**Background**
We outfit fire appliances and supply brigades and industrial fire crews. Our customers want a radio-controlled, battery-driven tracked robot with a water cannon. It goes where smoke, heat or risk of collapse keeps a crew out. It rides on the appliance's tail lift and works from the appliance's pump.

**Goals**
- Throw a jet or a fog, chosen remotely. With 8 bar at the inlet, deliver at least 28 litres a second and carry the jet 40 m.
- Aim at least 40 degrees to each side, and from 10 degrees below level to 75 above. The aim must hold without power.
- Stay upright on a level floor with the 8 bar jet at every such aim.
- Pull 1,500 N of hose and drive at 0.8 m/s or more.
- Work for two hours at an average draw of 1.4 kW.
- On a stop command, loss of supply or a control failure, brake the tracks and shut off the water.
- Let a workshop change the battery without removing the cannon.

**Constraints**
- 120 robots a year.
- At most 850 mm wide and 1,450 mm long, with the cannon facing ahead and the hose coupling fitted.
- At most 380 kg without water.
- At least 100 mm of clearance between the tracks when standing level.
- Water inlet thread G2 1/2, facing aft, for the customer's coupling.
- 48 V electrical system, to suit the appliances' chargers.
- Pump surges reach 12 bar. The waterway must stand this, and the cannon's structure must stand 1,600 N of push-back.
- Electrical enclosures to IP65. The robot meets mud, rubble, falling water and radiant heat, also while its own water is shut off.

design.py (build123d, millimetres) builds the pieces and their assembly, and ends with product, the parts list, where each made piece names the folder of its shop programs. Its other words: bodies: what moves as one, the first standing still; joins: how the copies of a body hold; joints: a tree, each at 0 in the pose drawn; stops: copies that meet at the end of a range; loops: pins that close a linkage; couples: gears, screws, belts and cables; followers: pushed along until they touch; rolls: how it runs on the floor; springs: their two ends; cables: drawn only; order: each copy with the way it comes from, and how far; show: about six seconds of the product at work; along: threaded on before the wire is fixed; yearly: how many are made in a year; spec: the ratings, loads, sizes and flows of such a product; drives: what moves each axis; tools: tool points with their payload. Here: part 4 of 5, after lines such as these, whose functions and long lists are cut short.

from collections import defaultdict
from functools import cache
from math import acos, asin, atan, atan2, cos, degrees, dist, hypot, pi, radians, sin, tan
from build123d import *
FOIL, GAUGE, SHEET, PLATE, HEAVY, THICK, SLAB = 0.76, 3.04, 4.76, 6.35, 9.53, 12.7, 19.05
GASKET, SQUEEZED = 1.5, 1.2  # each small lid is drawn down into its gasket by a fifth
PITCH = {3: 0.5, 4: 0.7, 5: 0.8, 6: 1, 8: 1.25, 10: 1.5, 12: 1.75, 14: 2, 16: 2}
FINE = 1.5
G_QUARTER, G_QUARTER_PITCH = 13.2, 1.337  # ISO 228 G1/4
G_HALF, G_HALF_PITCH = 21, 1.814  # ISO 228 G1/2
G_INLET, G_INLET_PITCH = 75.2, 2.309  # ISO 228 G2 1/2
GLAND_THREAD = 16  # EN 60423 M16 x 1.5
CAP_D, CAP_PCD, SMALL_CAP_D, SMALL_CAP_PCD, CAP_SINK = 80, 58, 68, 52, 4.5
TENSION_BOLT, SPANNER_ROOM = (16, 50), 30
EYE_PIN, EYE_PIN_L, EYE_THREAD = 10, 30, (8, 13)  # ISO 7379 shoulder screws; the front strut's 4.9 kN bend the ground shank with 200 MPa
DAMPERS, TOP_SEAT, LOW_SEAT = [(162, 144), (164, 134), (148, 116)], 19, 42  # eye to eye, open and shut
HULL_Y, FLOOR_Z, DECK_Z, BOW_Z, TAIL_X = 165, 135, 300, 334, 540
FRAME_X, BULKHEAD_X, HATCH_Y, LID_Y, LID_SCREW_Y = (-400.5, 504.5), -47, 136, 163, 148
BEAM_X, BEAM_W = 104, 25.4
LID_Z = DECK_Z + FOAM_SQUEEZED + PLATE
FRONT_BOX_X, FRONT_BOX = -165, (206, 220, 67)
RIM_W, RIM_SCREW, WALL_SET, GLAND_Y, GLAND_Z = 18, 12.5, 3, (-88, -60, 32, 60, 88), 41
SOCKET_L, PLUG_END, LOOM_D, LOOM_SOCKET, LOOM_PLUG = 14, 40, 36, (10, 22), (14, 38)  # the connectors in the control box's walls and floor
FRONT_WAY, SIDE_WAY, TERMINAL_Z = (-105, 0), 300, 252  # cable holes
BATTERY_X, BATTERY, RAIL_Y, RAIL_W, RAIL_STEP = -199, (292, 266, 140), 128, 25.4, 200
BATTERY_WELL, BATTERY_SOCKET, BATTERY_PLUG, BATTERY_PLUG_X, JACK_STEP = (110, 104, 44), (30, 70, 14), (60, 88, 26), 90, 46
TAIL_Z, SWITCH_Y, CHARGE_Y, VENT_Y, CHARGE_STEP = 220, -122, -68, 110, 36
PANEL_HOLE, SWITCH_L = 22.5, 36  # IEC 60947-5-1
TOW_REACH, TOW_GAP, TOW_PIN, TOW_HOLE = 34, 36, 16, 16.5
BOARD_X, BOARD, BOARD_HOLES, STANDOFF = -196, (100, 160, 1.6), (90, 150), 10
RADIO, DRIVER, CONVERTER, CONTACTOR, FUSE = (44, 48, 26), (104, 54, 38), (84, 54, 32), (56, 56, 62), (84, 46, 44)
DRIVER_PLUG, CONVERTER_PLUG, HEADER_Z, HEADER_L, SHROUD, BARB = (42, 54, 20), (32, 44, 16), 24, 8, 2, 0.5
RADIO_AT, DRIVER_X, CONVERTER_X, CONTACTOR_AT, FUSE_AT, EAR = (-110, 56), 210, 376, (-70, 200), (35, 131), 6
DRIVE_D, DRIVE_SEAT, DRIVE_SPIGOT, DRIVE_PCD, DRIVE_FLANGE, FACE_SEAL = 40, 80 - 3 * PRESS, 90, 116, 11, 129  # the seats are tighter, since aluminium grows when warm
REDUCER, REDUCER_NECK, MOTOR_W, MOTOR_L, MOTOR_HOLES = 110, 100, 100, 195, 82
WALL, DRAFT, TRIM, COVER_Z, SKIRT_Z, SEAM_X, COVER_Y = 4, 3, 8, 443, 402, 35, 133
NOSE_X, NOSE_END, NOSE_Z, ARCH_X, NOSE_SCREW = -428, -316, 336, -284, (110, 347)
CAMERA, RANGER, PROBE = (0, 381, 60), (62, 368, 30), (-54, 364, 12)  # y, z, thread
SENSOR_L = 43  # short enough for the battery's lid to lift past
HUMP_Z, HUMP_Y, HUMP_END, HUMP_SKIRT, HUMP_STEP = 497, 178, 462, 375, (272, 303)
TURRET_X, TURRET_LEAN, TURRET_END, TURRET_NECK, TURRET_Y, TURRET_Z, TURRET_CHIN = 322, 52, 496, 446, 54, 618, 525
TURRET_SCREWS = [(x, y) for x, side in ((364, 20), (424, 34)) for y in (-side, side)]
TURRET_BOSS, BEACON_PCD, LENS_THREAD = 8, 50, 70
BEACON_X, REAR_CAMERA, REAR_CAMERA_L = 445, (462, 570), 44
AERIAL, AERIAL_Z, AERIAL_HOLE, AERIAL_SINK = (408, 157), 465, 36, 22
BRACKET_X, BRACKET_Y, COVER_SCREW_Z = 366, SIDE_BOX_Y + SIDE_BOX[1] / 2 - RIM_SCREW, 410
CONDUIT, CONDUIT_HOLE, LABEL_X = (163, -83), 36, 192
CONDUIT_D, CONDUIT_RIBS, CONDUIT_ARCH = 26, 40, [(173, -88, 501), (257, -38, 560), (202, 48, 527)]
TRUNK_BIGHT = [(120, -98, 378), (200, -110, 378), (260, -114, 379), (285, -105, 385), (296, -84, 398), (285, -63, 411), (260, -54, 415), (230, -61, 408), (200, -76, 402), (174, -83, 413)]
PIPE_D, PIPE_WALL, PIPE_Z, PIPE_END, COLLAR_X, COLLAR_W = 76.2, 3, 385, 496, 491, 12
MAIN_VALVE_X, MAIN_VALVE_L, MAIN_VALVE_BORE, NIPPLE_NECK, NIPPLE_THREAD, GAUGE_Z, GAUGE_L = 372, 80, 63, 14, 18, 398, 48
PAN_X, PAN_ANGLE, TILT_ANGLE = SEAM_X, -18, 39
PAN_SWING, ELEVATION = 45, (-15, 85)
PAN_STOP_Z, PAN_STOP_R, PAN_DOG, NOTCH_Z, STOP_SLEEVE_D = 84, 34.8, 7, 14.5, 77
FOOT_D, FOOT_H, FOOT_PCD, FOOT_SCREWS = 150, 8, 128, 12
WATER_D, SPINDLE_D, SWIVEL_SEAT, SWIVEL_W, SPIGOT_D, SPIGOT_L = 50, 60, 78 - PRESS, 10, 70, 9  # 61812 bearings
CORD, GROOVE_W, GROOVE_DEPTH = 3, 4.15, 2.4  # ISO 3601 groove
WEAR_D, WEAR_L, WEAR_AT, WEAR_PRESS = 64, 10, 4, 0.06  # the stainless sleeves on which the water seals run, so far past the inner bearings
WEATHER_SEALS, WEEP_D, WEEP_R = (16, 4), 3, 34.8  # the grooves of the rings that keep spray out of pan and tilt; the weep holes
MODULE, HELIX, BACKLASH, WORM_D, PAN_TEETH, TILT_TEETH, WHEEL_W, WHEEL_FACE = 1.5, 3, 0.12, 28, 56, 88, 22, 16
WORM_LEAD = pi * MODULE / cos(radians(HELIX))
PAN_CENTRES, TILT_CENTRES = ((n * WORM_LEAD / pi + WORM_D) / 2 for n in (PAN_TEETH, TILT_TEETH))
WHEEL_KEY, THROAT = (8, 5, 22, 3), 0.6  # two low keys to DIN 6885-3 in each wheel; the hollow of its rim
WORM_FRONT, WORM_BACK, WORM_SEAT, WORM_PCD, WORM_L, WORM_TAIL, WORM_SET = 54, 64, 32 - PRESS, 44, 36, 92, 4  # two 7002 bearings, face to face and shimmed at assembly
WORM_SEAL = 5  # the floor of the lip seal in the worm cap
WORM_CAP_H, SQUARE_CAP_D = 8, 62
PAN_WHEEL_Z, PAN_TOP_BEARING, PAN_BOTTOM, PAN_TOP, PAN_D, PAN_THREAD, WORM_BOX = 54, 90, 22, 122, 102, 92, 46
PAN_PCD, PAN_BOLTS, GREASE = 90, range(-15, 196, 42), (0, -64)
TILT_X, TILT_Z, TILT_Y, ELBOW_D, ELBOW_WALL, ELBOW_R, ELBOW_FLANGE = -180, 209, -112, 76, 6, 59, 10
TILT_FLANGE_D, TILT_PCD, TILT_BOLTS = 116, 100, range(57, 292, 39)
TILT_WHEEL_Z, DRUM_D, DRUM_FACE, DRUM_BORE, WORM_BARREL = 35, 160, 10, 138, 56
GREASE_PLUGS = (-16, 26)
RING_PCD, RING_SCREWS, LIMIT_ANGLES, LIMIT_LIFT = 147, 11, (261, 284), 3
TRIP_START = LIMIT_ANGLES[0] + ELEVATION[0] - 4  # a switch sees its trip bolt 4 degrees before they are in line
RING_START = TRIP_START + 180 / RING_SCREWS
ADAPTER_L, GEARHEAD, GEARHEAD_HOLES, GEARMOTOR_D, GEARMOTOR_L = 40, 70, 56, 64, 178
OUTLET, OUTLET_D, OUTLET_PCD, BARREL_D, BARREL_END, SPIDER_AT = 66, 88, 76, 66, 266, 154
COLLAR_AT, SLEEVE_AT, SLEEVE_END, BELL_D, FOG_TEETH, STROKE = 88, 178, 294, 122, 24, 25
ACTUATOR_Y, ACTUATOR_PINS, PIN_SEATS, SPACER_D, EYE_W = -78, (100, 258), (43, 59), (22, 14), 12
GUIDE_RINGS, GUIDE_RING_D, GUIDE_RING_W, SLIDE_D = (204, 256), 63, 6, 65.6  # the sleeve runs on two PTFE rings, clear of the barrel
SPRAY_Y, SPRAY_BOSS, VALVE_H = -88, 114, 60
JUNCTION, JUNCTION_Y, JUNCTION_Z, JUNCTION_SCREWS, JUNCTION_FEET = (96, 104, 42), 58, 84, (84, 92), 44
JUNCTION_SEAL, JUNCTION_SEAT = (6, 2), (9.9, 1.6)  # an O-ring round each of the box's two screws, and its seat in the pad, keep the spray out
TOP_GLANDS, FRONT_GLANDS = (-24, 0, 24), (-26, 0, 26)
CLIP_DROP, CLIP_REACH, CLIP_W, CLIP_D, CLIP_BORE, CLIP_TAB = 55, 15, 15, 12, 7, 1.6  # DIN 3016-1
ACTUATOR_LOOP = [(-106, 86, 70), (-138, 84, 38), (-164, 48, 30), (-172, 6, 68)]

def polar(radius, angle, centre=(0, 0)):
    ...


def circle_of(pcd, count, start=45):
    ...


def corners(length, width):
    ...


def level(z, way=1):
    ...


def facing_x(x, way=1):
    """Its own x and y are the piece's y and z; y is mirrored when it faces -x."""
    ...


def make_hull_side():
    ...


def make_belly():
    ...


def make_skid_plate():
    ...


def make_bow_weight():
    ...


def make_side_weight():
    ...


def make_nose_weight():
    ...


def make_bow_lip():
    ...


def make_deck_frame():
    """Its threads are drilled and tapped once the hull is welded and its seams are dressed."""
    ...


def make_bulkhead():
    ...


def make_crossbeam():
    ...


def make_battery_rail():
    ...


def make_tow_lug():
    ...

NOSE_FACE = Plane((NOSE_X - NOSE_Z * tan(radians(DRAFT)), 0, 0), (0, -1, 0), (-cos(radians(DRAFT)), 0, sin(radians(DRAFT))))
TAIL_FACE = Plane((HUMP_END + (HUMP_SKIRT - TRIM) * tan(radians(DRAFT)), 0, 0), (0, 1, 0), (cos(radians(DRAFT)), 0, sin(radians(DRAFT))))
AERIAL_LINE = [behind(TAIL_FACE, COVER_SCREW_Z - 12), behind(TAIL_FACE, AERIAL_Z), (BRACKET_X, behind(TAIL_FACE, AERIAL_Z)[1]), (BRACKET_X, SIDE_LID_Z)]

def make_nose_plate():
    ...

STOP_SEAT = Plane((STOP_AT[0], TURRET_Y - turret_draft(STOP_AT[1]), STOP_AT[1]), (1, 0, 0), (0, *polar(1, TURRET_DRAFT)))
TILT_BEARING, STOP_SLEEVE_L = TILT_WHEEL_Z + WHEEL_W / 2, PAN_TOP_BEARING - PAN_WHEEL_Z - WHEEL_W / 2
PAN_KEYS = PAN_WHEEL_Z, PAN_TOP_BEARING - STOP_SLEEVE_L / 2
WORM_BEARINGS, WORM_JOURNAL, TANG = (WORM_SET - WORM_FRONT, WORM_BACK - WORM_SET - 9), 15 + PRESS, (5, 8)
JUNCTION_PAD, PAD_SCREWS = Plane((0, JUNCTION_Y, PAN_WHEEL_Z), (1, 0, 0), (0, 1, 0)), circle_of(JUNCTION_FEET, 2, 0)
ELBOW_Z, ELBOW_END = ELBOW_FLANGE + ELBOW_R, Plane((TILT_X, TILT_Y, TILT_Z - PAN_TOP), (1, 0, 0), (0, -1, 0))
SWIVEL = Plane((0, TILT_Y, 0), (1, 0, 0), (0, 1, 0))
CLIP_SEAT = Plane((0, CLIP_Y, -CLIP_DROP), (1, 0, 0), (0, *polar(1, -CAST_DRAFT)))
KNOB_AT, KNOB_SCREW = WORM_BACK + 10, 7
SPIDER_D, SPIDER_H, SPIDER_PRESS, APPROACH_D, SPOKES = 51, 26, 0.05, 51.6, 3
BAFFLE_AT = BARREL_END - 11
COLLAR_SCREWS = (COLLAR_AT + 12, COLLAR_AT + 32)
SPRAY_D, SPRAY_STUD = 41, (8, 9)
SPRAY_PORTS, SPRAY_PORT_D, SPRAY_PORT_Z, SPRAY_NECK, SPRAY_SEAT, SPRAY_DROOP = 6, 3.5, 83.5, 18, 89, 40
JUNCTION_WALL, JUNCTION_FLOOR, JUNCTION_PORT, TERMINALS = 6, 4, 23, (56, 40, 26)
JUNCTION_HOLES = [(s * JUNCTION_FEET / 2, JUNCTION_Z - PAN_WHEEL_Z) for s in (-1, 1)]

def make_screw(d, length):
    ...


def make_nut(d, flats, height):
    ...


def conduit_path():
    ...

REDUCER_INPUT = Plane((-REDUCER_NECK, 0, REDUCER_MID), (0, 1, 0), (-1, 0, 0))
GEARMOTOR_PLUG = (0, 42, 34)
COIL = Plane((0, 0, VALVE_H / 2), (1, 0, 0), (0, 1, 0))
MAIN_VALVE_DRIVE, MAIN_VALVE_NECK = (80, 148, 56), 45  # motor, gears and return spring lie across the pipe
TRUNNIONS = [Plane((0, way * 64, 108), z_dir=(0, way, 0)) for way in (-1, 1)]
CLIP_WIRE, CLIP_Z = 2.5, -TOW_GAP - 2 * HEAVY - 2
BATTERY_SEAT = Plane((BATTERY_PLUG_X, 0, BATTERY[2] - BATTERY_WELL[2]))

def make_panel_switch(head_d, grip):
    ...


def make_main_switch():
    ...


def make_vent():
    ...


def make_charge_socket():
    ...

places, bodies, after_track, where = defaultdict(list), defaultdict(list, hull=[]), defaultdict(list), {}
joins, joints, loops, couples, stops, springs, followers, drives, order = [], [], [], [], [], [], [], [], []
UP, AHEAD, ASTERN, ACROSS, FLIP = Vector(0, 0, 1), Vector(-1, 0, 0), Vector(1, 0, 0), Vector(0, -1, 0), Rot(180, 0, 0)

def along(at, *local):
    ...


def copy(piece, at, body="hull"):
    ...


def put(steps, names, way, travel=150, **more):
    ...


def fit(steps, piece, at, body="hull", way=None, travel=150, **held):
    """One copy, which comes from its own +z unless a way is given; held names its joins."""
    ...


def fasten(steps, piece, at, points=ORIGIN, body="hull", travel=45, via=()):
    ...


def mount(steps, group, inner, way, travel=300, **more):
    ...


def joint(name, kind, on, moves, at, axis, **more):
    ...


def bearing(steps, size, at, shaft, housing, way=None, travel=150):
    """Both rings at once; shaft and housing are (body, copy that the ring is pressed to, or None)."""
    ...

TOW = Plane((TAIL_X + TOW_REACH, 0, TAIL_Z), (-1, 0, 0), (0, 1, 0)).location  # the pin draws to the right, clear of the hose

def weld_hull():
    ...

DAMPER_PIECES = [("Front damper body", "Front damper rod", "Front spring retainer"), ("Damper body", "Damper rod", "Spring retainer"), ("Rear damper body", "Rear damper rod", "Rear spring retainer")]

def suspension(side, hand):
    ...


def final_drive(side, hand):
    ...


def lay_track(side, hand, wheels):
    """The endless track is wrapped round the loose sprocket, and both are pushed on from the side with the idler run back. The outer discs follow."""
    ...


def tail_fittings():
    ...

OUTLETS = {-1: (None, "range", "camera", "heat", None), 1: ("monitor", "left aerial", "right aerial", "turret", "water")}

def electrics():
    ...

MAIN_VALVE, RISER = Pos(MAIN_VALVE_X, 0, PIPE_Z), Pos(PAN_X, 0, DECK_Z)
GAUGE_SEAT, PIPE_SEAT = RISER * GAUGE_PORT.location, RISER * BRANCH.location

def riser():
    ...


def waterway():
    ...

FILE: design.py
def covers():
    plate = NOSE_FACE.offset(-WALL).location
    for piece, (y, z, d), head in (("Front camera", CAMERA, 6), ("Range sensor", RANGER, 25), ("Heat probe", PROBE, 0)):
        at = plate * Pos(-y, z, 0)
        put(order, [copy(piece, at), *([copy(f"{piece} window", at * Pos(0, 0, head - 2))] if head else [])], along(at))
        fasten(order, f"Panel nut M{d}", plate * Pos(-y, z, -PLATE) * FLIP, travel=70)
    fit(order, "Front cover", Pos(), way=[along(plate) * 30, UP * 300])
    fasten(order, "Cover bolt", NOSE_FACE.location, [(s * NOSE_SCREW[0], NOSE_SCREW[1]) for s in (-1, 1)])
    steps, top, lens = [], Pos(BEACON_X, 0, TURRET_Z), facing_x(TURRET_END).location * Pos(0, REAR_CAMERA[1], 0)
    fit(steps, "Turret", Pos())
    fit(steps, "Stop button", STOP_SEAT.location)
    fasten(steps, "Panel nut M22", STOP_SEAT.offset(-WALL).location * FLIP, via=[AHEAD * 24, UP * -150])
    fit(steps, "Beacon base", top)
    fasten(steps, "Screw M4x12", top * Pos(0, 0, 3), circle_of(BEACON_PCD, 3, 0))
    fit(steps, "Beacon lens", top)
    put(steps, [copy("Rear camera", lens), copy("Rear camera window", lens * Pos(0, 0, 1))], ASTERN)
    for s in (-1, 1):
        fasten(steps, "Screw M5x16", Plane((REAR_CAMERA[0], s * (CAMERA[2] / 2 + 6), REAR_CAMERA[1]), z_dir=(0, s, 0)).location)
    cover = fit(steps, "Rear cover", Pos(), way=-UP)
    fasten(steps, "Screw M4x12", Pos(0, 0, HUMP_Z - WALL) * FLIP, TURRET_SCREWS)
    fit(steps, "Grommet", Pos(*CONDUIT, COVER_Z), snap=["Rear cover-1"])
    fit(steps, "Rating plate", Pos(LABEL_X, 0, COVER_Z), glue=[cover])
    mount(order, "rear cover", steps, UP)
    fasten(order, "Cover bolt", TAIL_FACE.location, [(s * BRACKET_Y, COVER_SCREW_Z) for s in (-1, 1)])
    for side, piece in ((-1, "Command whip"), (1, "Video whip")):
        fit(order, piece, Pos(AERIAL[0], side * AERIAL[1], AERIAL_LINE[1][1]))


FOOT = Pos(PAN_X, 0, COVER_Z)
PAN = FOOT * Rot(0, 0, PAN_ANGLE)
ELBOW = PAN * Pos(0, 0, PAN_TOP)
HEAD = PAN * Location((TILT_X, 0, TILT_Z), (0, TILT_ANGLE, 0))
NOZZLE = HEAD * Plane((0, 0, 0), (0, 0, 1), (-1, 0, 0)).location
BOX = PAN * Plane((0, JUNCTION_Y, JUNCTION_Z), (1, 0, 0), (0, 1, 0)).location
VALVE = ELBOW * Pos(0, SPRAY_Y, SPRAY_BOSS)
LIMITS = ELBOW * ELBOW_END.offset(ELBOW_FLANGE + LIMIT_LIFT).location


def swivel_stack(steps, at, fixed, turning, wheel_piece, wheel_z, bearing_z):
    bearing(steps, "61812", at * Pos(0, 0, wheel_z - WHEEL_W / 2 - SWIVEL_W), (fixed, None), (turning, {"pan": "Pan gland-1", "tilt": "Tilt ring-1"}[turning]))
    for flank in (at, at * Rot(0, 0, 180)):
        fit(steps, "Wheel key", flank * Pos(SPINDLE_D / 2 - WHEEL_KEY[3], 0, wheel_z), fixed, along(flank, 1, 0, 0))
    gear = fit(steps, wheel_piece, at * Pos(0, 0, wheel_z), fixed)
    if bearing_z > wheel_z + WHEEL_W / 2:
        fit(steps, "Wheel key", at * Pos(SPINDLE_D / 2 - WHEEL_KEY[3], 0, PAN_KEYS[1]), fixed, along(at, 1, 0, 0))
        fit(steps, "Stop sleeve", at * Pos(0, 0, wheel_z + WHEEL_W / 2), fixed)
    bearing(steps, "61812", at * Pos(0, 0, bearing_z), (fixed, None), (turning, f"{turning.capitalize()} housing-1"))
    fit(steps, "Circlip", at * Pos(0, 0, bearing_z + SWIVEL_W), fixed, snap=[f"{turning.capitalize()} spindle-1"])
    fit(steps, "O-ring 55", at * Pos(0, 0, bearing_z + SWIVEL_W + 8 + GROOVE_W / 2), fixed)
    return gear


def lined_housing(steps, body, at, axis, bearing_z):
    inner = []
    housing = fit(inner, f"{body.capitalize()} housing", at, body)
    fit(inner, "Wear sleeve", axis * Pos(0, 0, bearing_z + SWIVEL_W + WEAR_AT), body, -along(axis), press=[housing])
    mount(steps, f"lined {body} housing", inner, along(axis), 150)
    return housing


def worm_drive(steps, name, centre, housing, gear, teeth, clock):
    """centre: the middle of the worm, with x along it toward the tail."""
    shaft, axis = f"{name} worm", centre * Plane.YZ.location
    front = centre * Plane((-WORM_FRONT, 0, 0), (0, 0, 1), (-1, 0, 0)).location
    worm = copy("Worm", axis * Rot(0, 0, clock), shaft)
    put(steps, [worm], along(axis), 160, lead=WORM_LEAD, at=axis.position)
    for z, way in zip(WORM_BEARINGS, (-1, 1)):
        bearing(steps, "7002", axis * Pos(0, 0, z), (shaft, worm), (name, housing), along(axis) * way)
    inner = []
    lid = fit(inner, "Worm cap" if name == "tilt" else "Square worm cap", axis * Pos(0, 0, WORM_BACK), name)
    fit(inner, "Worm seal", axis * Pos(0, 0, WORM_BACK + WORM_SEAL - 7), name, -along(axis), press=[lid])
    mount(steps, f"{name} worm cap", inner, along(axis), 60)
    fasten(steps, "Screw M4x12", axis * Pos(0, 0, WORM_BACK + WORM_CAP_H - CAP_SINK), circle_of(WORM_PCD, 4), name)
    fit(steps, "Motor adapter" if name == "tilt" else "Black motor adapter", front, name)
    fasten(steps, "Screw M4x20", front * Pos(0, 0, 11), circle_of(WORM_PCD, 4), name, 60)
    motor = [copy("Gear motor", front * Pos(0, 0, ADAPTER_L), name), copy("Gear motor shaft", where[worm] * Pos(0, 0, -WORM_FRONT - ADAPTER_L) * FLIP, shaft)]
    put(steps, motor, along(front))
    fasten(steps, "Screw M5x16", front * Pos(0, 0, ADAPTER_L + 6), corners(GEARHEAD_HOLES, GEARHEAD_HOLES), name)
    joint(shaft, "hinge", name, shaft, axis, along(axis))
    couples.append({"follows": shaft, "drive": name, "ratio": teeth, "between": [worm, gear]})
    peak, speed = {"pan": (90, 10), "tilt": (140, 8)}[name]  # 7.2 N m from the gear motor, through a worm of 23%
    drives.append({"joint": name, "by": motor, "rated": 80, "peak": peak, "speed": speed, "brake": True})
    return worm


def tilting_head(steps):
    inner, at = [], PAN * Pos(TILT_X, 0, TILT_Z) * SWIVEL.location
    ring = HEAD * SWIVEL.location
    fit(inner, "Tilt spindle", at, "pan")
    fit(inner, "O-ring 111", at * Pos(0, 0, WEATHER_SEALS[1] + GROOVE_W / 2), "pan")
    fit(inner, "Tilt ring", ring, "tilt")
    gear = swivel_stack(inner, at, "pan", "tilt", "Tilt wheel", TILT_WHEEL_Z, TILT_BEARING)
    housing = lined_housing(inner, "tilt", HEAD, ring, TILT_BEARING)
    fasten(inner, "Screw M4x10", ring * Pos(0, 0, 2 + CAP_SINK) * FLIP, circle_of(RING_PCD, RING_SCREWS, RING_START), "tilt")
    fasten(inner, "Bolt M5x6", ring * Pos(0, 0, 2) * FLIP, circle_of(RING_PCD, RING_SCREWS, TRIP_START)[:5:4], "tilt")
    worm_drive(inner, "tilt", HEAD * Pos(0, TILT_Y + TILT_WHEEL_Z, TILT_CENTRES), housing, gear, TILT_TEETH, -90 + (TILT_ANGLE - 90) * TILT_TEETH)
    fasten(inner, "Set screw M8x10", HEAD * Pos(0, TILT_Y + TILT_WHEEL_Z, TILT_CENTRES + WORM_BARREL / 2), [(x, 0) for x in GREASE_PLUGS], "tilt")
    fit(inner, "O-ring 65", at * Pos(0, 0, GROOVE_W / 2 - 6.5), "pan", -along(at))
    mount(steps, "tilt joint", inner, [along(at) * 12, UP * 300])
    bolts = [polar(TILT_PCD / 2, a) for a in TILT_BOLTS]
    fasten(steps, "Screw M6x20", LIMITS * Pos(0, 0, -LIMIT_LIFT), bolts[:-2], "pan", 25)
    fasten(steps, "Spacer washer", LIMITS * Pos(0, 0, -LIMIT_LIFT), bolts[-2:], "pan", 25)
    fit(steps, "Limit bracket", LIMITS, "pan", travel=20)
    fasten(steps, "Screw M6x25", LIMITS * Pos(0, 0, GAUGE), bolts[-2:], "pan", 25)
    for angle in LIMIT_ANGLES:
        switch = LIMITS * Pos(*polar(RING_PCD / 2, angle), 0)
        fit(steps, "Limit switch", switch * FLIP, "pan", along(switch))
        fasten(steps, "Panel nut M12", switch * Pos(0, 0, GAUGE), body="pan", travel=70)

def nozzle(steps):
    inner, ahead, left = [], along(NOZZLE), along(NOZZLE, 0, -1, 0)
    barrel = fit(inner, "Barrel", NOZZLE, "tilt")
    stem = []
    spider = fit(stem, "Spider", NOZZLE * Pos(0, 0, SPIDER_AT), "tilt", press=[barrel])
    fit(stem, "Baffle stem", NOZZLE * Pos(0, 0, BAFFLE_AT + 19), "tilt")
    for seat in (Pos(0, 0, SPIDER_AT) * FLIP, Pos(0, 0, SPIDER_AT + SPIDER_H), Pos(0, 0, BAFFLE_AT - 5)):
        fit(stem, "Thin nut M10", NOZZLE * seat, "tilt")
    mount(inner, "baffle stem", stem, -ahead)
    fit(inner, "O-ring 55", NOZZLE * Pos(0, 0, OUTLET - 8 + GROOVE_W / 2), "tilt", -ahead)
    mount(steps, "barrel", inner, ahead)
    fasten(steps, "Screw M5x20", NOZZLE * Pos(0, 0, OUTLET + 10), circle_of(OUTLET_PCD, 4), "tilt")
    fit(steps, "Baffle", NOZZLE, "tilt")
    collar = fit(steps, "Actuator collar", NOZZLE, "tilt", travel=260)
    fasten(steps, "Set screw M8x12", NOZZLE * facing_x(BARREL_D / 2 + 11.95).location, [(0, z) for z in COLLAR_SCREWS], "tilt", 20)
    fit(steps, "O-ring 61", NOZZLE * Pos(0, 0, BARREL_END - 30 + GROOVE_W / 2), "tilt")
    for z in GUIDE_RINGS:
        fit(steps, "Guide ring", NOZZLE * Pos(0, 0, z), "tilt", snap=[barrel])
    sleeve = fit(steps, "Spray sleeve", NOZZLE, "spray", travel=200)
    pins = [NOZZLE * Plane((0, -y, z), (1, 0, 0), (0, -1, 0)).location for y, z in zip(PIN_SEATS, ACTUATOR_PINS)]
    fit(steps, "Long spacer", pins[0], "tilt")
    fit(steps, "Short spacer", pins[1], "spray")
    at = NOZZLE * Pos(0, ACTUATOR_Y, ACTUATOR_PINS[0])
    actuator = put(steps, [copy("Actuator", at, "tilt"), copy("Actuator rod", at, "spray")], left)
    for pin, seat, piece, body in zip(pins, PIN_SEATS, ("Screw M6x50", "Screw M6x35"), ("tilt", "spray")):
        fasten(steps, piece, pin * Pos(0, 0, EYE_W / 2 - ACTUATOR_Y - seat), body=body, travel=70)
    fit(steps, "Cable clip", HEAD * CLIP_SEAT.location, "tilt")
    fasten(steps, "Cover bolt", HEAD * CLIP_SEAT.offset(CLIP_TAB).location, body="tilt")
    joint("spray", "slide", "tilt", "spray", NOZZLE * Pos(0, 0, SLEEVE_AT), ahead, range=[0, STROKE])
    stops.append({"joint": "spray", "at": 0, "between": [sleeve, collar]})
    drives.append({"joint": "spray", "by": actuator, "rated": 500, "peak": 750, "speed": 5, "brake": True})


def monitor():
    steps = []
    fit(steps, "Pan spindle", FOOT)
    fit(steps, "O-ring 61", FOOT * Pos(0, 0, WEATHER_SEALS[0] + GROOVE_W / 2))
    fit(steps, "Pan gland", PAN, "pan")
    gear = swivel_stack(steps, FOOT, "hull", "pan", "Pan wheel", PAN_WHEEL_Z, PAN_TOP_BEARING)
    fit(steps, "O-ring 55", FOOT * Pos(0, 0, GROOVE_W / 2 - 8.5), way=-UP)
    mount(order, "pan joint", steps, UP)
    fasten(order, "Bolt M6x20", FOOT * Pos(0, 0, FOOT_H), circle_of(FOOT_PCD, FOOT_SCREWS))
    housing = lined_housing(order, "pan", PAN, PAN, PAN_TOP_BEARING)  # the gland is screwed up into it with a hook spanner
    dog = fasten(order, "Stop screw", PAN * Plane((0, PAN_STOP_R + 16, PAN_STOP_Z), z_dir=(0, 1, 0)).location, body="pan")[0]
    ends = [way * PAN_SWING - PAN_ANGLE for way in (-1, 1)]
    stops.extend({"joint": "pan", "at": end, "between": [dog, "Stop sleeve-1"]} for end in ends)
    worm = worm_drive(order, "pan", PAN * Pos(0, -PAN_CENTRES, PAN_WHEEL_Z), housing, gear, PAN_TEETH, (PAN_ANGLE - 90) * PAN_TEETH)
    fasten(order, "Grease nipple", PAN * Pos(0, 0, PAN_WHEEL_Z + WORM_BOX / 2), [GREASE], "pan")
    knob = where[worm] * Pos(0, 0, KNOB_AT)
    fit(order, "Hand knob", knob, "pan worm", travel=30)
    fasten(order, "Set screw M5x8", knob * facing_x(13).location, [(0, KNOB_SCREW)], "pan worm", 12)
    fit(order, "O-ring 65", ELBOW * Pos(0, 0, 2.5 + GROOVE_W / 2), "pan")
    fit(order, "Elbow", ELBOW, "pan")
    fasten(order, "Screw M5x20", ELBOW * Pos(0, 0, ELBOW_FLANGE), [polar(PAN_PCD / 2, a) for a in PAN_BOLTS], "pan")
    tilting_head(order)
    nozzle(order)
    steps = []
    fit(steps, "Junction box", BOX, "pan")
    fasten(steps, "Gland M12", BOX * Plane.XZ.offset(JUNCTION[1] / 2).location, [(x, JUNCTION_PORT) for x in TOP_GLANDS], "pan")
    fasten(steps, "Gland M12", BOX * facing_x(-JUNCTION[0] / 2, -1).location, [(y, JUNCTION_PORT) for y in FRONT_GLANDS], "pan")
    fasten(steps, "Conduit gland", BOX * facing_x(JUNCTION[0] / 2).location, [(0, JUNCTION_PORT)], "pan")
    fasten(order, "O-ring 6", PAN * JUNCTION_PAD.offset(-JUNCTION_SEAT[1] / 2).location, PAD_SCREWS, "pan")
    mount(order, "junction box", steps, along(BOX))
    fit(order, "Terminal block", BOX * Pos(0, 0, JUNCTION_FLOOR), "pan")
    fasten(order, "Screw M5x16", BOX * Pos(0, 0, JUNCTION_FLOOR + 2), JUNCTION_HOLES, "pan")
    for piece, lift in (("Junction gasket", 0), ("Junction lid", SQUEEZED)):
        fit(order, piece, BOX * Pos(0, 0, JUNCTION[2] + lift), "pan")
    fasten(order, "Screw M4x12", BOX * Pos(0, 0, JUNCTION[2] + SQUEEZED + GAUGE), corners(*JUNCTION_SCREWS), "pan")
    put(order, [copy("Valve body", VALVE, "pan"), copy("Valve coil", VALVE, "pan")], UP)
    for piece in ("Spray head", "Spray cap"):
        fit(order, piece, VALVE * Pos(0, 0, VALVE_H), "pan")
    joint("pan", "hinge", "hull", "pan", FOOT * Pos(0, 0, PAN_WHEEL_Z), UP, range=ends)
    joint("tilt", "hinge", "pan", "tilt", HEAD * Pos(0, TILT_Y + TILT_WHEEL_Z, 0), along(HEAD, 0, 1, 0), range=[end - TILT_ANGLE for end in ELEVATION])


SIDES = ((-1, "left"), (1, "right"))
weld_hull()
tail_fittings()
WHEELS = [suspension(*side) for side in SIDES]
for side_and_hand, side_wheels in zip(SIDES, WHEELS):
    final_drive(*side_and_hand)
    lay_track(*side_and_hand, side_wheels)
riser()
electrics()
waterway()
TOW_HEAD = TOW * Pos(0, (TOW_PIN - TOW_HOLE) / 2, TOW_GAP / 2 + HEAVY)
fit(order, "Tow clip", TOW_HEAD * Location((0, 0, CLIP_Z), 180), way=ASTERN, snap=[fit(order, "Tow pin", TOW_HEAD, rests=["Tow lug-1", "Tow lug-2"])])
covers()
monitor()
fit(order, "Conduit", Pos(), press=["Grommet-1"])


# Supply rails. All leave the battery by one touch-proof plug, whose interlock pin opens the pack's own switch before the poles part
#   48 V, 100 A  battery > 100 A slow fuse > contactor > two servo drivers (40 A, 80 A peak each), on 16 mm2 red and black singles
#   48 V, 7.5 A  contactor > monitor fuse > loom connector > trunk > pan and tilt motors (2.6 A each), whose drivers are built in;
#                they return by a black 2.5 mm2 single of their own to the battery's minus, not through the board
#   48 V, 10 A   auxiliary fuse > main key switch > both converters, which return by the drivers' minus terminals
#   55 V, 25 A   charging socket > the battery's own fused charging port, on two 4 mm2 singles
#   24 V, 12.5 A converter > control board > spray actuator (0.8 A), main valve (1.3 A), cooling valve, beacon, contactor coil, command radio,
#                range sensor, heat probe, pressure transmitter, limit switches. Each lead that leaves the hull has a resettable fuse or
#                a current-limited bridge of its own, and each input a series resistor and a clamp; 5 V and 3.3 V are made on the board
#   12 V, 5 A    converter > video radio > both cameras
# Each servo driver has three 10 mm2 phase singles and an encoder and brake cable to its motor, and CAN from the board. One 12-core trunk
# takes 48 V and its return, RS-485 for the motors and their absolute encoders, the spray bridge, the cooling valve's output and the limit
# switches to the monitor; the junction box splits it. The main valve takes its setting and reports its angle on the same RS-485.
# Every lead leaves the control box and the drive boxes by a plug, so both lids, covers and monitor come off unwired.
# The stop button lies in series with the coils of the contactor, the spray relay and the water relay: it cuts tracks, pan, tilt, spray
# and main valve. Both brakes fall in, and the valve's spring shuts the water off, slowly enough not to hammer the hose. The same
# follows from the key, a blown supply fuse, the BMS, or the board's watchdog when the processor hangs.
PLUGS = {"supply": (40, -9), "coil": (40, 9), "stop": (40, 44), "battery": (40, -27), "left driver": (40, -45), "right driver": (40, 26), "beacon": (40, 61),
         "radio": (40, -63), "monitor": (-4, -68), "water": (16, 72), "range": (-40, 58), "heat": (-40, -58)}
cables = []


def cable(d, *points, finish="black rubber"):
    """Through points on the hull, or (body, point) pairs."""
    held = [(p[0], Vector(p[1])) if isinstance(p, tuple) and len(p) == 2 else ("hull", Vector(p)) for p in points]
    legs = [(b - a).normalized() for (_, a), (_, b) in zip(held, held[1:])]
    ways = [(a + b).normalized() for a, b in zip(legs[:1] + legs, legs + legs[-1:])]
    cables.append({"d": d, "finish": finish, "through": [[body, at, way] for (body, at), way in zip(held, ways)]})


def on(body, frame, *points):
    return [(body, (frame * Pos(*point)).position) for point in points]


def plug(name, rise):
    x, y = PLUGS[name]
    return [(BOARD_X + x, y, LID_Z + STANDOFF + BOARD[2] + z) for z in (0, rise)]


def by_loom(d, start, lane, *points, row=0):
    """Into the loom socket from above, and on from its plug, aft over the battery."""
    x, low = FRONT_WAY[0], LID_Z - LOOM_PLUG[1] + 7 + row
    cable(d, *start, *[(x + row, lane, LID_Z + LOOM_SOCKET[0] + z) for z in (12, 0)])
    cable(d, (x + LOOM_D, lane, low), (BULKHEAD_X + 14, lane, low), *points)


def from_board(d, name, lane, *points):
    by_loom(d, [*plug(name, 14), (-130, (PLUGS[name][1] + lane) / 2, 358)], lane, *points)


def outlet(name, *reaches, spread=0):
    """Points on a connector's axis, so far out from the control box's wall."""
    way = 1 if name in OUTLETS[1] else -1
    return [(FRONT_BOX_X + way * (FRONT_BOX[0] / 2 - WALL_SET + x), way * GLAND_Y[OUTLETS[way].index(name)] + spread, LID_Z + GLAND_Z) for x in reaches]


def to_socket(name, spread=0):
    return outlet(name, -SOCKET_L - 3, -SOCKET_L, spread=spread)


def from_plug(name, spread=0):
    return outlet(name, PLUG_END, PLUG_END + 3, spread=spread)


def to_driver(y, x=-14):
    return [(SIDE_WAY + x, y, z) for z in (DECK_Z + 4, LID_Z + HEADER_Z - DRIVER_PLUG[2] / 2)]


def to_converter(y):
    return [(SIDE_WAY + 15, y, z) for z in (DECK_Z + 4, LID_Z + HEADER_Z - CONVERTER_PLUG[2] / 2)]


def from_fuse(x, y=0):
    return [(FUSE_AT[0] + x, FUSE_AT[1] + y, z) for z in (DECK_Z, DECK_Z - HEAVY - 8)]


def power_cables():
    red, post, contactor = "red rubber", BATTERY_X + BATTERY_PLUG_X + BATTERY_PLUG[0] / 2, BULKHEAD_X + SHEET + CONTACTOR[2]
    switch = [[(TAIL_X - SWITCH_L - x, SWITCH_Y, TAIL_Z + z) for x in (0, 2)] for z in (-6, 0, 6)]
    cable(8, (post, 36, TERMINAL_Z), (-24, 36, TERMINAL_Z), (12, 70, 244), (16, 112, 250), *from_fuse(-19)[::-1], finish=red)
    cable(8, *from_fuse(-8), (34, 110, 214), (72, 10, 192), (66, -38, 186), (contactor + 8, -52, 186), (contactor, -52, 186), finish=red)
    for s in (-1, 1):
        cable(7, (contactor, s * 10 - 70, 214), (contactor + 15, s * 10 - 70, 214), (125, s * 18, 226), (240, s * 18, 236), (286, s * 44, 264), *to_driver(s * 66), finish=red)
        cable(7, (post, s * 6 - 30, TERMINAL_Z), (-10, s * 6 - 30, TERMINAL_Z), (125, s * 30, 248), (236, s * 32, 250), (280, s * 56, 270), *to_driver(s * 76))
        from_board(5, ("left", "right")[s > 0] + " driver", s * 15, (BEAM_X, s * 44, 256), (150, s * 46, 260), (250, s * 66, 278), *to_driver(s * 84))
        for y in (91, 98, 105, 112):
            cable(6, (237, s * y, 273), (262, s * y, 273), *to_driver(s * y))
        cable(5, *switch[1 + (s > 0)], (488, -100, 228 + 3 * s), (488, -45, 240 + 3 * s), (440, s * 6, 256), (350, s * 16, 266), (314, s * 50, 280), *to_converter(s * 70))
        cable(3, *to_converter(s * 86)[::-1], (SIDE_WAY + 4, s * 83, DECK_Z - 8), *to_driver(s * 80, -7))
        charge = [(post, 16, TERMINAL_Z), (0, 16, TERMINAL_Z), (125, 0, 210), (440, 0, 210), (496, -40, 218), (TAIL_X - 21, CHARGE_Y, TAIL_Z), (TAIL_X - 18, CHARGE_Y, TAIL_Z)]
        cable(5, *[(x, y, z + 3 * s) for x, y, z in charge], finish=red if s > 0 else "black rubber")
    cable(5, *from_fuse(4), (52, 110, 206), (125, 12, 170), (440, -8, 180), (488, -45, 200), (488, -100, 212), *switch[0][::-1])
    cable(4, (contactor, -70, 198), (contactor + 12, -70, 198), (78, -20, 202), (66, 106, 226), *from_fuse(16, 4)[::-1], finish=red)
    by_loom(5, [*to_socket("monitor", 4)[::-1], (-100, -66, 360), (-104, -30, 362)], -10, (20, 4, 276), (50, 60, 256), (52, 106, 254), *from_fuse(16, -4)[::-1])
    by_loom(4, [*to_socket("monitor", 1)[::-1], (-95, -68, 366), (-98, -30, 367)], -8, (-6, -10, 280), (4, -12, 266), (-8, -12, 254), (-30, -12, TERMINAL_Z), (post, -12, TERMINAL_Z), row=5)
    from_board(5, "supply", -5, (BEAM_X, -8, 256), (150, -14, 260), (270, -30, 288), (306, -72, 284), *to_converter(-102))
    from_board(4, "coil", 5, (30, -20, 268), (66, -76, 228), (contactor + 10, -88, 186), (contactor, -88, 186))
    from_board(4, "battery", 0, (-12, 0, 266), (-30, 0, TERMINAL_Z), (post, 0, TERMINAL_Z))


def sensor_cables():
    def radio(x, y):
        return [(RADIO_AT[0] + x, y, LID_Z + RADIO[2] + z) for z in (0, 3)]

    by_loom(4, [*radio(6, 42), (-105, 26, 356)], 10, (BEAM_X, 12, 256), (150, 16, 260), (270, 30, 288), (306, 72, 284), *to_converter(102))
    for name, start, (y, z, _) in (("camera", [*radio(-18, 40), (-160, 34, 368)], CAMERA), ("range", plug("range", 12), RANGER), ("heat", plug("heat", 12), PROBE)):
        cable(4, *start, *to_socket(name))
        cable(5, *from_plug(name), *on("hull", NOSE_FACE.location, *[(-y, z, -WALL - SENSOR_L - back) for back in (8, 0)]))
    cable(4, *plug("radio", 16), (-142, -68, 354), *radio(-18, -72)[::-1])
    for s, name, y, past in ((-1, "left aerial", -60, (10, -62, 356)), (1, "right aerial", 36, (10, 52, 356))):
        cable(4, *radio(14, y), *to_socket(name))
        cable(4, *from_plug(name), past, (56, s * 66, 360), (100, s * 74, 372), (150, s * 74, 386), (370, s * 76, 396), (AERIAL[0], s * 116, 404), *[(AERIAL[0], s * AERIAL[1], AERIAL_Z - z) for z in (22, 12)])
    turret = ((radio(-4, 52), [(424, -14, 552), *[(TURRET_END - REAR_CAMERA_L - x, -16, REAR_CAMERA[1]) for x in (6, 0)]]),
              ([*plug("beacon", 14), (-126, 62, 362)], [(BEACON_X, 0, TURRET_Z - z) for z in (44, 4)]),
              ([*plug("stop", 14), (-126, 54, 368)], [(424, -2, 568), *on("hull", STOP_SEAT.location, *[(0, 0, -SWITCH_L - z) for z in (3, 0)])]))
    for y, (start, end) in zip((-4, 0, 4), turret):
        cable(4, *start, *to_socket("turret", y))
        cable(4, *from_plug("turret", y), (20, 72 + y, 358), (100, 86 + y, 386), (300, 60 + y, 416), (400, 52 + y, 420), (428, 24 + y, 454), (420, y, 492), (416, y, 520), *end)
    cable(6, *plug("water", 14), (-150, 82, 362), *to_socket("water"))
    cable(4, *from_plug("water", 3), (0, 108, 358), (26, 126, 382), *on("hull", GAUGE_SEAT, (0, 0, GAUGE_L + 3), (0, 0, GAUGE_L)))
    drive = [(-MAIN_VALVE_DRIVE[0] / 2 - x, 0, MAIN_VALVE_NECK + 10) for x in (8, 0)]
    cable(5, *from_plug("water", -3), (30, 90, 362), (110, 94, 404), (230, 24, 428), *on("hull", MAIN_VALVE, *drive))


def monitor_cables():
    y, top, front = JUNCTION_Y + JUNCTION_PORT, JUNCTION_Z + JUNCTION[1] / 2, -JUNCTION[0] / 2
    up = [on("pan", PAN, (x, y, JUNCTION_Z + TERMINALS[1] / 2), (x, y, top - 8), (x, y, top + 12), (x, y, top + 24)) for x in TOP_GLANDS]
    ahead = [on("pan", PAN, (-TERMINALS[0] / 2, y, JUNCTION_Z + 0.7 * z), *[(front - x, y, JUNCTION_Z + z) for x in (-6, -2, 12, 24)]) for z in FRONT_GLANDS]
    motors = [on(body, at, *[Vector(GEARMOTOR_PLUG) + (0, out, 0) for out in (12, 0)]) for body, at in zip(("pan", "tilt"), places["Gear motor"])]
    switches = [on("pan", at, (0, 0, -52), (0, 0, -58)) for at in places["Limit switch"]]
    clip = on("tilt", places["Cable clip"][0], *[(k * CLIP_W / 2, CLIP_REACH, CLIP_D / 2) for k in (2, 1, -1, -2)])
    arch, slack = [conduit_path() @ (k / 12) for k in range(13)], [conduit_path() @ 1 + (conduit_path() % 1) * 5, *on("pan", PAN, (34 - front, y, JUNCTION_Z), (14 - front, y, JUNCTION_Z))]
    cable(7, *plug("monitor", 12), (-165, -86, 364), (-115, -90, 356), *to_socket("monitor", -2))
    cable(9, *from_plug("monitor"), (40, -88, 360), *TRUNK_BIGHT, (*CONDUIT, COVER_Z - WALL), *arch, *slack, *on("pan", PAN, (TERMINALS[0] / 2, y, JUNCTION_Z)))
    cable(CONDUIT_D, arch[-1], *slack, finish="black plastic")
    cable(7, *ahead[0], *on("pan", PAN, (-116, 58, 56)), *motors[0])
    cable(7, *up[0], *on("pan", PAN, (-70, y, 204), (-140, 78, 226)), *on("tilt", HEAD, (-50, 50, 92), (-112, 14, 86)), *motors[1])
    cable(7, *up[2], *on("pan", PAN, (16, 92, 218)), *on("pan", VALVE * COIL.location, (0, 0, 140), (0, 0, 118)))
    cable(7, *ahead[1], *on("pan", PAN, *ACTUATOR_LOOP), *clip, *on("tilt", places["Actuator"][0], (-116, 62, 36), (-122, 22, 92), (-99, 0, 112), (-94, 0, 112)))
    cable(7, *switches[0], *on("pan", PAN, (-190, -212, 108), (-160, -196, 54), (-104, -140, 52), (-74, -92, 106), (-76, -20, 134), (-104, 46, 120)), *ahead[2][::-1])
    cable(7, *switches[1], *on("pan", PAN, (-164, -208, 112), (-146, -188, 68), (-112, -140, 68), (-92, -96, 99), (-91, -60, 105), (-88, -24, 132), (-70, 8, 168), (-44, 38, 196), (-8, 70, 190)), *up[1][::-1])


power_cables()
sensor_cables()
monitor_cables()
cable(3, *on("hull", TOW_HEAD, (0, -16, 21), (0, -60, 24), (10, -86, 16), (20, -60, 6), (24, -28, 1.5)), finish="stainless steel")  # the tow pin's chain


STEEL, STRONG, STAINLESS, ALLOY = "mild steel S235", "structural steel S355", "stainless steel 304", "aluminium 6061-T6"
GREY, YELLOW, BLACK, LENS = "#868d90 paint", "#f7cd14 paint", "#1c1c1e anodised aluminium", "#3c4644 plastic"
NICKEL, PEWTER, CHAMPAGNE, BRONZED = "#a89f90 nickel", "#a89f90 anodised aluminium", "#dccdb2 anodised aluminium", "#66534a anodised aluminium"
STANDARDS = {"Screw": "ISO4762 {}", "Bolt": "ISO4017 {}", "Set screw": "ISO4026 {}", "Sealing screw": "ISO4762 {} with a sealing ring under its head"}
DAMPER_UNITS = [f"coil-over damper {length} x {length - shut} with bushed eyes, rubber bump and rebound stops" for length, shut in DAMPERS]
REDUCER_UNIT = "right-angle planetary reducer 40:1, size 110, hollow output 30, 220 N m"
MOTOR_UNIT = "brushless servo motor 48 V 1500 W 3000 rpm with encoder and spring-applied brake"
GEARMOTOR_UNIT = "brushless planetary gear motor 48 V 100 W 3000 rpm 25:1, with built-in RS-485 driver and absolute multi-turn encoder, IP67"
ACTUATOR_UNIT = "linear actuator 24 V 20 W 500 N, stroke 25, with end switches, IP67"
VALVE_UNIT = "solenoid valve G1/2 24 V 8 W 16 bar"
MAIN_VALVE_UNIT = "spring-return modulating quarter-turn actuator 24 V 30 W with gear motor, RS-485 position feedback and M12 plug, shuts in 2 s without power, IP67, on a threaded butterfly valve DN65, 16 bar"
FRONT_CAMERA_UNIT, REAR_CAMERA_UNIT = "bulkhead camera M60 12 V 3 W IP68", "barrel camera 60 mm 12 V 3 W IP68"
RANGER_UNIT, BEACON_UNIT = "ultrasonic range sensor M30 24 V 1 W IP67", "LED beacon 24 V 5 W IP66"


def made(material, finish, *names):
    return {name: {"folder": name.lower().replace(" ", "_"), "material": material, "finish": finish} for name in names}


def bought(name, finish=None, grams=None, *threads, **more):
    return {key: value for key, value in {"bought": name, "finish": finish, "grams": grams, "threads": list(threads), **more}.items() if value}


def female(d, pitch, start, end, plane=Plane.XY, at=(0, 0)):
    return {"male": False, "d": d, "pitch": pitch, "from": plane.from_local_coords((*at, start)), "to": plane.from_local_coords((*at, end))}


def male(*thread):
    return {**female(*thread), "male": True}


pieces = {
    **made(STRONG, GREY, "Hull side", "Belly", "Deck frame", "Crossbeam", "Tow lug", "Skid plate"),
    **made(STEEL, GREY, "Bulkhead", "Battery rail", "Bow lip", "Nose plate", "Front lid", "Aerial bracket"),
    **made(STEEL, GREY, "Control box wall", "Control box rim", "Control box lid", "Drive box lid"),
    **made("aluminium 5052-H32", GREY, "Rear lid", "Drive box wall", "Drive box rim"),  # aluminium keeps the tail light; TIG with 5356 filler
    **made(ALLOY, GREY, "Saddle post"),  # sized for half its yield beside the weld
    **made("rubber EPDM", "black rubber", "Control box gasket", "Drive box gasket", "Junction gasket", "Sprocket gasket"),
    **made("foam", "black rubber", "Front gasket", "Rear gasket"),  # closed-cell EPDM
    **made(STAINLESS, "stainless steel", "Pipe flange", "Feed pipe", "Valve nipple", "Inlet pipe", "Pipe strap", "Rating plate", "Long spacer", "Short spacer"),
    **made(STAINLESS, YELLOW, "Inlet nipple"),
    **made("stainless steel 316", "stainless steel", "Wear sleeve"),
    **made("aluminium A356", BRONZED, "Riser"),
    **made(STRONG, NICKEL, "Wheel hub", "Pivot hub", "Arm web", "Crank web", "Arm lug", "Post lug", "Strut foot", "Idler socket", "Idler shank", "Spring post", "Post foot", "Sprocket hub"),
    **made(ALLOY, PEWTER, "Carrier post", "Carrier web", "Carrier hub"),  # TIG with 5356 filler, which anodises evenly; sized for half their yield
    **made(ALLOY, PEWTER, "Drive housing"),
    **made("steel C45", NICKEL, "Wheel axle", "Carrier axle", "Pivot stub", "Sprocket", "Idler wheel"),
    **made("alloy steel 42CrMo4", NICKEL, "Drive shaft", "Worm"),
    **made(STEEL, "steel", "Drive spacer"),
    **made("steel C45", "steel", "Stop sleeve"),
    **made(ALLOY, "aluminium", "Road wheel", "Carrier roller"),
    **made(ALLOY, CHAMPAGNE, "Wheel cap", "Carrier cap", "Pivot cap", "Sprocket cap"),
    **made(ALLOY, BRONZED, "Pan spindle", "Tilt spindle", "Tilt ring", "Motor adapter", "Spider"),
    **made(ALLOY, BLACK, "Worm cap", "Square worm cap", "Hand knob", "Barrel", "Baffle", "Actuator collar", "Spray sleeve", "Spray head", "Spray cap"),
    **made(ALLOY, YELLOW, "Pan gland", "Pan housing", "Junction box"),
    **made("aluminium 5052-H32", YELLOW, "Junction lid"),
    **made(STEEL, YELLOW, "Limit bracket"),
    **made("aluminium A356", YELLOW, "Elbow", "Tilt housing", "Front cover", "Rear cover", "Turret"),
    **made("FR4", "green", "Control board"),
    **made("spring steel", "black paint", "Front spring", "Middle spring", "Rear spring"),
    **made(STEEL, GREY, "Bow weight", "Side weight", "Nose weight", "Lid weight"),
    "Black motor adapter": made(ALLOY, BLACK, "Motor adapter")["Motor adapter"],
    "Pan wheel": bought("throated worm wheel, module 1.5, 56 teeth, right hand, centrifugally cast CuSn12, bored 60 with two keyways", "bronze", material="phosphor bronze"),
    "Tilt wheel": bought("throated worm wheel, module 1.5, 88 teeth, right hand, centrifugally cast CuSn12, bored 60 with two keyways", "bronze", material="phosphor bronze"),
    "Bearing 6204 inner": bought("ball bearing 6204-2RS 20x47x14", "steel", 40),
    "Bearing 6204 outer": bought("ball bearing 6204-2RS 20x47x14", "steel", 70),
    "Bearing 61904 inner": bought("ball bearing 61904-2RS 20x37x9", "steel", 15),
    "Bearing 61904 outer": bought("ball bearing 61904-2RS 20x37x9", "steel", 22),
    "Bearing 7002 inner": bought("angular contact ball bearing 7002 A 15x32x9", "steel", 10),
    "Bearing 7002 outer": bought("angular contact ball bearing 7002 A 15x32x9", "steel", 20),
    "Bearing 6208 inner": bought("ball bearing 6208-2RS 40x80x18", "steel", 130),
    "Bearing 6208 outer": bought("ball bearing 6208-2RS 40x80x18", "steel", 240),
    "Bearing 61812 inner": bought("ball bearing 61812-2RS 60x78x10", "steel", 40),
    "Bearing 61812 outer": bought("ball bearing 61812-2RS 60x78x10", "steel", 65),
    "Wheel bolt": bought("hexagon flange bolt DIN 6921 M10x20 with locking patch", "zinc steel", 28, male(10, 1.5, 0, -20)),
    "Spacer washer": bought("spacer washer 6.4x10.5x3", "stainless steel", 1.3),
    "Cover bolt": bought("hexagon flange bolt DIN 6921 M6x10 with locking patch", "stainless steel", 7, male(6, 1, 0, -10)),
    "Washer M12": bought("large washer ISO 7093 M12", "zinc steel", 22),
    "Washer M14": bought("hardened shaft end washer 15x46x5", "zinc steel", 58),
    "Shoulder screw": bought("shoulder screw ISO 7379 10x30 with M8 thread, class 12.9, zinc flake coated", "zinc steel", 33, male(EYE_THREAD[0], PITCH[EYE_THREAD[0]], -EYE_PIN_L, -EYE_PIN_L - EYE_THREAD[1])),
    "Lock nut M8": bought("flange lock nut DIN 6926 M8", "zinc steel", 8, female(8, 1.25, 0, 9.4)),
    "Dowel": bought("ISO2338 8x20"),
    "Tension bolt": bought("hexagon bolt ISO 4017 M16x50 with locking patch", "stainless steel", 105, male(TENSION_BOLT[0], PITCH[TENSION_BOLT[0]], 0, -TENSION_BOLT[1])),
    "Thin nut M10": bought("ISO4035 M10", "stainless steel"),
    "Baffle stem": bought("ROD M10x130", "stainless steel"),
    "Panel nut M12": bought("panel nut M12x1", "nickel", 4, female(12, 1, 0, 4)),
    "Panel nut M22": bought("panel nut M22x1.5", "nickel", 10, female(22, 1.5, 0, 5)),
    "Panel nut M30": bought("panel nut M30x1.5", "nickel", 16, female(30, 1.5, 0, 5)),
    "Panel nut M36": bought("panel nut M36x1.5", "nickel", 20, female(LOOM_D, FINE, 0, 5)),
    "Panel nut M60": bought("panel nut M60x1.5", "nickel", 55, female(60, 1.5, 0, 6)),
    "Guide screw": bought("dog point set screw ISO 4028 M8x12", "stainless steel", 3, male(8, 1.25, 0, -8)),
    "Stop screw": bought("hardened dog point set screw ISO 4028 M10x16", "zinc steel", 6, male(10, 1.5, 0, -11)),
    "Worm seal": bought("double lip shaft seal 12x26x7", "black rubber", 6, material="rubber NBR"),
    "O-ring 6": bought("ORING 6x2", material="rubber NBR"),
    "O-ring 38": bought("ORING 38x3", material="rubber NBR"),
    "O-ring 55": bought("ORING 55x3", material="rubber NBR"),
    "O-ring 61": bought("ORING 61x3", material="rubber NBR"),
    "O-ring 65": bought("ORING 65x3", material="rubber NBR"),
    "O-ring 82": bought("ORING 82x3", material="rubber NBR"),
    "O-ring 111": bought("ORING 111x3", material="rubber NBR"),
    "O-ring 130": bought("ORING 130x3", material="rubber NBR"),
    "Guide ring": bought("split PTFE-bronze guide ring 66x63x6", "#6b5a45 plastic", 5, material="PTFE", flexible=True),
    "Circlip": bought("external circlip without lugs for a 60 shaft, 2 thick", "blackened steel", 13, material="spring steel", flexible=True),
    "Lip seal": bought("double lip shaft seal 55x80x8", "black rubber", 38, material="rubber NBR"),
    "Pivot seal": bought("double lip shaft seal 38x48x4", "black rubber", 5, material="rubber NBR"),
    "Hub key": bought("parallel key DIN 6885 A 12x8x40", "steel", 28),
    "Quill key": bought("parallel key DIN 6885 A 8x7x56", "steel", 24),
    "Wheel key": bought("low parallel key DIN 6885-3 A 8x5x22", "steel", 6),
    "Bush": bought("flanged wrapped bronze bush CuSn8 30x34x16 with grease pockets", "bronze", 34, material="phosphor bronze"),
    "Cable clip": bought("cable clip DIN 3016-1 for 7 cable, band 15, with EPDM lining", "stainless steel", 8),
    "Gland M12": bought("cable gland M12x1.5 IP68", "nickel", 14, male(12, FINE, 0, -6)),
    "Panel socket": bought("keyed panel socket M16, up to 12 ways, 60 V 8 A, IP67", "nickel", 18, male(GLAND_THREAD, FINE, 0, -6), male(GLAND_THREAD, 0.75, 4, SOCKET_L)),
    "Cable plug": bought("keyed cable plug M16, up to 12 ways, 60 V 8 A, IP67", "nickel", 24, female(GLAND_THREAD, 0.75, 6, SOCKET_L)),
    "Aerial socket": bought("coaxial N bulkhead socket, M16 body, IP67", "nickel", 24, male(GLAND_THREAD, FINE, 0, -6), male(GLAND_THREAD, 1.058, 4, SOCKET_L)),
    "Aerial plug": bought("coaxial N plug, IP67", "nickel", 28, female(GLAND_THREAD, 1.058, 6, SOCKET_L)),
    "Loom socket": bought("keyed gas-tight bulkhead socket M36, 19 ways, 60 V 13 A", "black plastic", 45, male(LOOM_D, FINE, 0, -LOOM_SOCKET[1])),
    "Loom plug": bought("keyed angle plug M36, 19 ways, 60 V 13 A", "black plastic", 55, female(LOOM_D, FINE, -LOOM_PLUG[0], -LOOM_SOCKET[1])),
    "Conduit": bought("corrugated flame-retardant polyamide conduit, 26 outside", "black plastic", 42),
    "Hull vent": bought("breather vent M22x1.5 with a membrane that bursts at 0.2 bar, IP67", "stainless steel", 35, male(22, FINE, 0, -14)),
    "Stop ring": bought("spacer ring 8.4x12x4", "stainless steel", 1.8),
    "Conduit gland": bought("conduit gland M20x1.5 IP68 with locking ring and cable clamp", "nickel", 60, male(20, FINE, 0, -6)),
    "Blanking plug": bought("blanking plug M16x1.5", "nickel", 18, male(16, FINE, 0, -6)),
    "Drain plug": bought("sealing screw plug DIN 910 M10x1", "stainless steel", 9, male(10, 1, 0, -6)),
    "Grease nipple": bought("grease nipple DIN 71412 A M6", "zinc steel", 3, male(6, 1, 0, -5.5)),
    "Grommet": bought("rubber grommet 26x36x4", "black rubber", 7, material="rubber EPDM"),

    "Standoff": bought("hexagon standoff M3x10 male-female", "brass", 2, male(3, 0.5, 0, -6), female(3, 0.5, STANDOFF, 3)),
    "Track": bought("endless rubber track 150 wide, 32 links of 72.8, steel cords and cores", "black rubber", 18000, material="rubber NR"),
    **{name: bought(damper_unit, BLACK, grams) for names, damper_unit in zip(DAMPER_PIECES, DAMPER_UNITS) for name, grams in zip(names, (260, 120, 30))},
    "Reducer case": bought(REDUCER_UNIT, "aluminium", 7000, *[female(8, 1.25, 0, -20, level(-HEAVY), at) for at in circle_of(DRIVE_PCD, 4)],
                           *[female(8, 1.25, 0, -18, REDUCER_INPUT, at) for at in corners(MOTOR_HOLES, MOTOR_HOLES)]),
    "Reducer output": bought(REDUCER_UNIT, "steel", 1400),
    "Reducer input": bought(REDUCER_UNIT, "steel", 400),
    "Drive motor": bought(MOTOR_UNIT, BLACK, 5400),
    "Drive rotor": bought(MOTOR_UNIT, "steel", 1700),
    "Gear motor": bought(GEARMOTOR_UNIT, BLACK, 1600),
    "Gear motor shaft": bought(GEARMOTOR_UNIT, "steel", 200),
    "Actuator": bought(ACTUATOR_UNIT, BLACK, 950),
    "Actuator rod": bought(ACTUATOR_UNIT, "blackened steel", 120),
    "Valve body": bought(VALVE_UNIT, "brass", 560, male(G_HALF, G_HALF_PITCH, 0, -9), female(G_HALF, G_HALF_PITCH, VALVE_H, VALVE_H - 14)),
    "Valve coil": bought(VALVE_UNIT, "black plastic", 220),
    "Main valve": bought(MAIN_VALVE_UNIT, "stainless steel", 3200, *[female(G_INLET, G_INLET_PITCH, 0, -NIPPLE_THREAD - 1, facing_x(s * MAIN_VALVE_L / 2, s)) for s in (-1, 1)]),
    "Main valve disc": bought(MAIN_VALVE_UNIT, "stainless steel", 190),
    "Pressure transmitter": bought("pressure transmitter G1/4, 0 to 16 bar, 24 V, 4 to 20 mA, IP67", "stainless steel", 80, male(G_QUARTER, G_QUARTER_PITCH, 0, -10)),
    "Limit switch": bought("inductive proximity switch M12x1, 4 mm range, PNP, 24 V IP67", "nickel", 30, male(12, 1, 10, -52)),
    "Front camera": bought(FRONT_CAMERA_UNIT, "aluminium", 380, male(60, FINE, 0, -SENSOR_L)),
    "Front camera window": bought(FRONT_CAMERA_UNIT, LENS, 4),
    "Rear camera": bought(REAR_CAMERA_UNIT, "aluminium", 380, *[female(5, 0.8, 0, -12, facing_x(s * CAMERA[2] / 2, s), (0, REAR_CAMERA[0] - TURRET_END)) for s in (-1, 1)]),
    "Rear camera window": bought(REAR_CAMERA_UNIT, LENS, 4),
    "Range sensor": bought(RANGER_UNIT, "stainless steel", 160, male(30, FINE, 0, -SENSOR_L)),
    "Range sensor window": bought(RANGER_UNIT, "black plastic", 2),
    "Heat probe": bought("infrared temperature probe M12x1 24 V IP67", "stainless steel", 40, male(12, 1, 0, -SENSOR_L)),
    "Beacon base": bought(BEACON_UNIT, "black plastic", 140, female(LENS_THREAD, FINE, 17, 7)),
    "Beacon lens": bought("red polycarbonate screw-on dome, 80 mm", "#c8102a plastic", 80, male(LENS_THREAD, FINE, 17, 9)),
    "Command whip": bought("whip antenna 433 MHz, M10x1 stud", "stainless steel", 260, male(10, 1, 0, -12)),
    "Video whip": bought("collinear whip antenna 580 MHz, M10x1 stud", "blackened steel", 220, male(10, 1, 0, -12)),
    "Hose swivel": bought("hose swivel G2 1/2 with its flat seal, 16 bar", BLACK, 2600, female(G_INLET, G_INLET_PITCH, 0, 27), male(G_INLET, G_INLET_PITCH, 172, 192),
                          *[female(10, 1.5, 0, -14, trunnion) for trunnion in TRUNNIONS], material=ALLOY),
    "Hose coupling": bought("push-in fire hose coupling G2 1/2 to DN80 male", BLACK, 1100, female(G_INLET, G_INLET_PITCH, 0, 21), material=ALLOY),
    "Tow pin": bought("stainless hitch pin 16x66 with ring and chain", "stainless steel", 150),
    "Tow clip": bought("R clip of 2.5 spring wire for a 16 pin", "zinc steel", 4, material="spring steel", flexible=True),
    # 156 cells of 21700 and 5.8 Ah stand in one layer: 3.26 kWh and 11 kg. The 4 mm case of 10.4 litres adds 10 kg; holders, busbars and BMS add 3
    "Battery": bought("lithium NMC battery pack 13S12P 48 V 69.6 Ah, 160 A peak, in a steel case with folding handles, with BMS protection, thermistor, 200 A fuse, fused charging port and an interlocked touch-proof socket", "#27405e paint", 24000,
                      *[female(5, 0.8, 0, -10, BATTERY_SEAT, at) for at in circle_of(JACK_STEP, 2, 0)]),
    "Battery plug": bought("keyed touch-proof angle plug 60 V 175 A, with charging, CAN and interlock pins", "orange plastic", 220),
    "Driver plug": bought("keyed latching angle plug, 5 power poles 60 V 80 A and 14 signal pins", "black plastic", 60),
    "Converter plug": bought("keyed latching angle plug, 4 poles, 60 V 20 A", "black plastic", 20),
    "Contactor": bought("DC contactor 48 V 200 A with precharge, coil 24 V 4 W", "black plastic", 450),
    "Fuse holder": bought("fuse box IP67 with base gasket and clip lid: 100 A main fuse, 10 A auxiliary fuse, 7.5 A monitor fuse, 58 V", "black plastic", 220),
    "Motor driver": bought("brushless servo driver 48 V 40 A, 80 A peak, CAN, encoder input, brake output", "aluminium", 480),
    "Converter 24 V": bought("DC converter 48 V to 24 V 12.5 A with enable input", "aluminium", 340),
    "Converter 12 V": bought("DC converter 48 V to 12 V 5 A with enable input", "aluminium", 300),
    "Command radio": bought("radio modem 433 MHz 24 V 3 W", "aluminium", 90),
    "Video radio": bought("two-channel video transmitter 580 MHz 12 V 8 W", "aluminium", 110),
    "Terminal block": bought("terminal block, 16 ways, 60 V 10 A", "dark grey plastic", 70),
    "Main switch": bought("main key switch 22 mm 48 V 10 A IP67", "stainless steel", 70, male(22, FINE, 0, -SWITCH_L)),
    "Stop button": bought("emergency stop button 22 mm, normally closed, 24 V 3 A IP67", "red plastic", 70, male(22, FINE, 0, -SWITCH_L)),
    "Charge socket": bought("charging socket 60 V 25 A with sealed cap", GREY, 180),
    **{name: bought(STANDARDS[kind].format(size), "stainless steel") for name in places for kind, size in [name.rpartition(" ")[::2]] if kind in STANDARDS},
}
THREADS = {
    "Pan gland": [male(PAN_THREAD, FINE, PAN_BOTTOM + 3, PAN_BOTTOM + 13)],
    "Pan housing": [female(PAN_THREAD, FINE, PAN_BOTTOM, PAN_BOTTOM + 15)],
    "Inlet nipple": [male(G_INLET, G_INLET_PITCH, COLLAR_W + 6, COLLAR_W + 26)],
    "Valve nipple": [male(G_INLET, G_INLET_PITCH, NIPPLE_NECK, NIPPLE_NECK + NIPPLE_THREAD)],
    "Spray head": [male(G_HALF, G_HALF_PITCH, -3, -11), male(SPRAY_STUD[0], PITCH[SPRAY_STUD[0]], SPRAY_SEAT + 2, SPRAY_SEAT + SPRAY_STUD[1] - 1)],
    "Spray cap": [female(SPRAY_STUD[0], PITCH[SPRAY_STUD[0]], SPRAY_SEAT, SPRAY_SEAT + SPRAY_STUD[1])],
    "Elbow": [female(G_HALF, G_HALF_PITCH, 0, -12, level(SPRAY_BOSS), (0, SPRAY_Y))],
    "Baffle": [female(10, PITCH[10], BAFFLE_AT, BAFFLE_AT + 22)],
    "Limit bracket": [female(12, 1, 0, GAUGE, Plane.XY, polar(RING_PCD / 2, a)) for a in LIMIT_ANGLES],
}
for threaded, its_threads in THREADS.items():
    pieces[threaded]["threads"] = its_threads

if __name__ == "__main__":
    assembly = Compound(children=[
        *[at * make_belly() for at in places["Belly"]],  # Belly
        *[at * make_bow_weight() for at in places["Bow weight"]],  # Bow weight
        *[at * make_bulkhead() for at in places["Bulkhead"]],  # Bulkhead
        *[at * make_battery_rail() for at in places["Battery rail"]],  # Battery rail
        *[at * make_tow_lug() for at in places["Tow lug"]],  # Tow lug
        *[at * make_hull_side() for at in places["Hull side"]],  # Hull side
        *[at * make_side_weight() for at in places["Side weight"]],  # Side weight
        *[at * make_crossbeam() for at in places["Crossbeam"]],  # Crossbeam
        *[at * make_deck_frame() for at in places["Deck frame"]],  # Deck frame
        *[at * make_skid_plate() for at in places["Skid plate"]],  # Skid plate
        *[at * make_bow_lip() for at in places["Bow lip"]],  # Bow lip
        *[at * make_nose_plate() for at in places["Nose plate"]],  # Nose plate
        *[at * make_nose_weight() for at in places["Nose weight"]],  # Nose weight
        *[at * make_main_switch() for at in places["Main switch"]],  # Main switch
        *[at * make_nut(22, 27, 5) for at in places["Panel nut M22"]],  # Panel nut M22
        *[at * make_vent() for at in places["Hull vent"]],  # Hull vent
        *[at * make_panel_switch(40, 14) for at in places["Stop button"]],  # Stop button
        *[at * make_charge_socket() for at in places["Charge socket"]],  # Charge socket
        *[at * make_screw(4, 10) for at in places["Screw M4x10"]],  # Screw M4x10
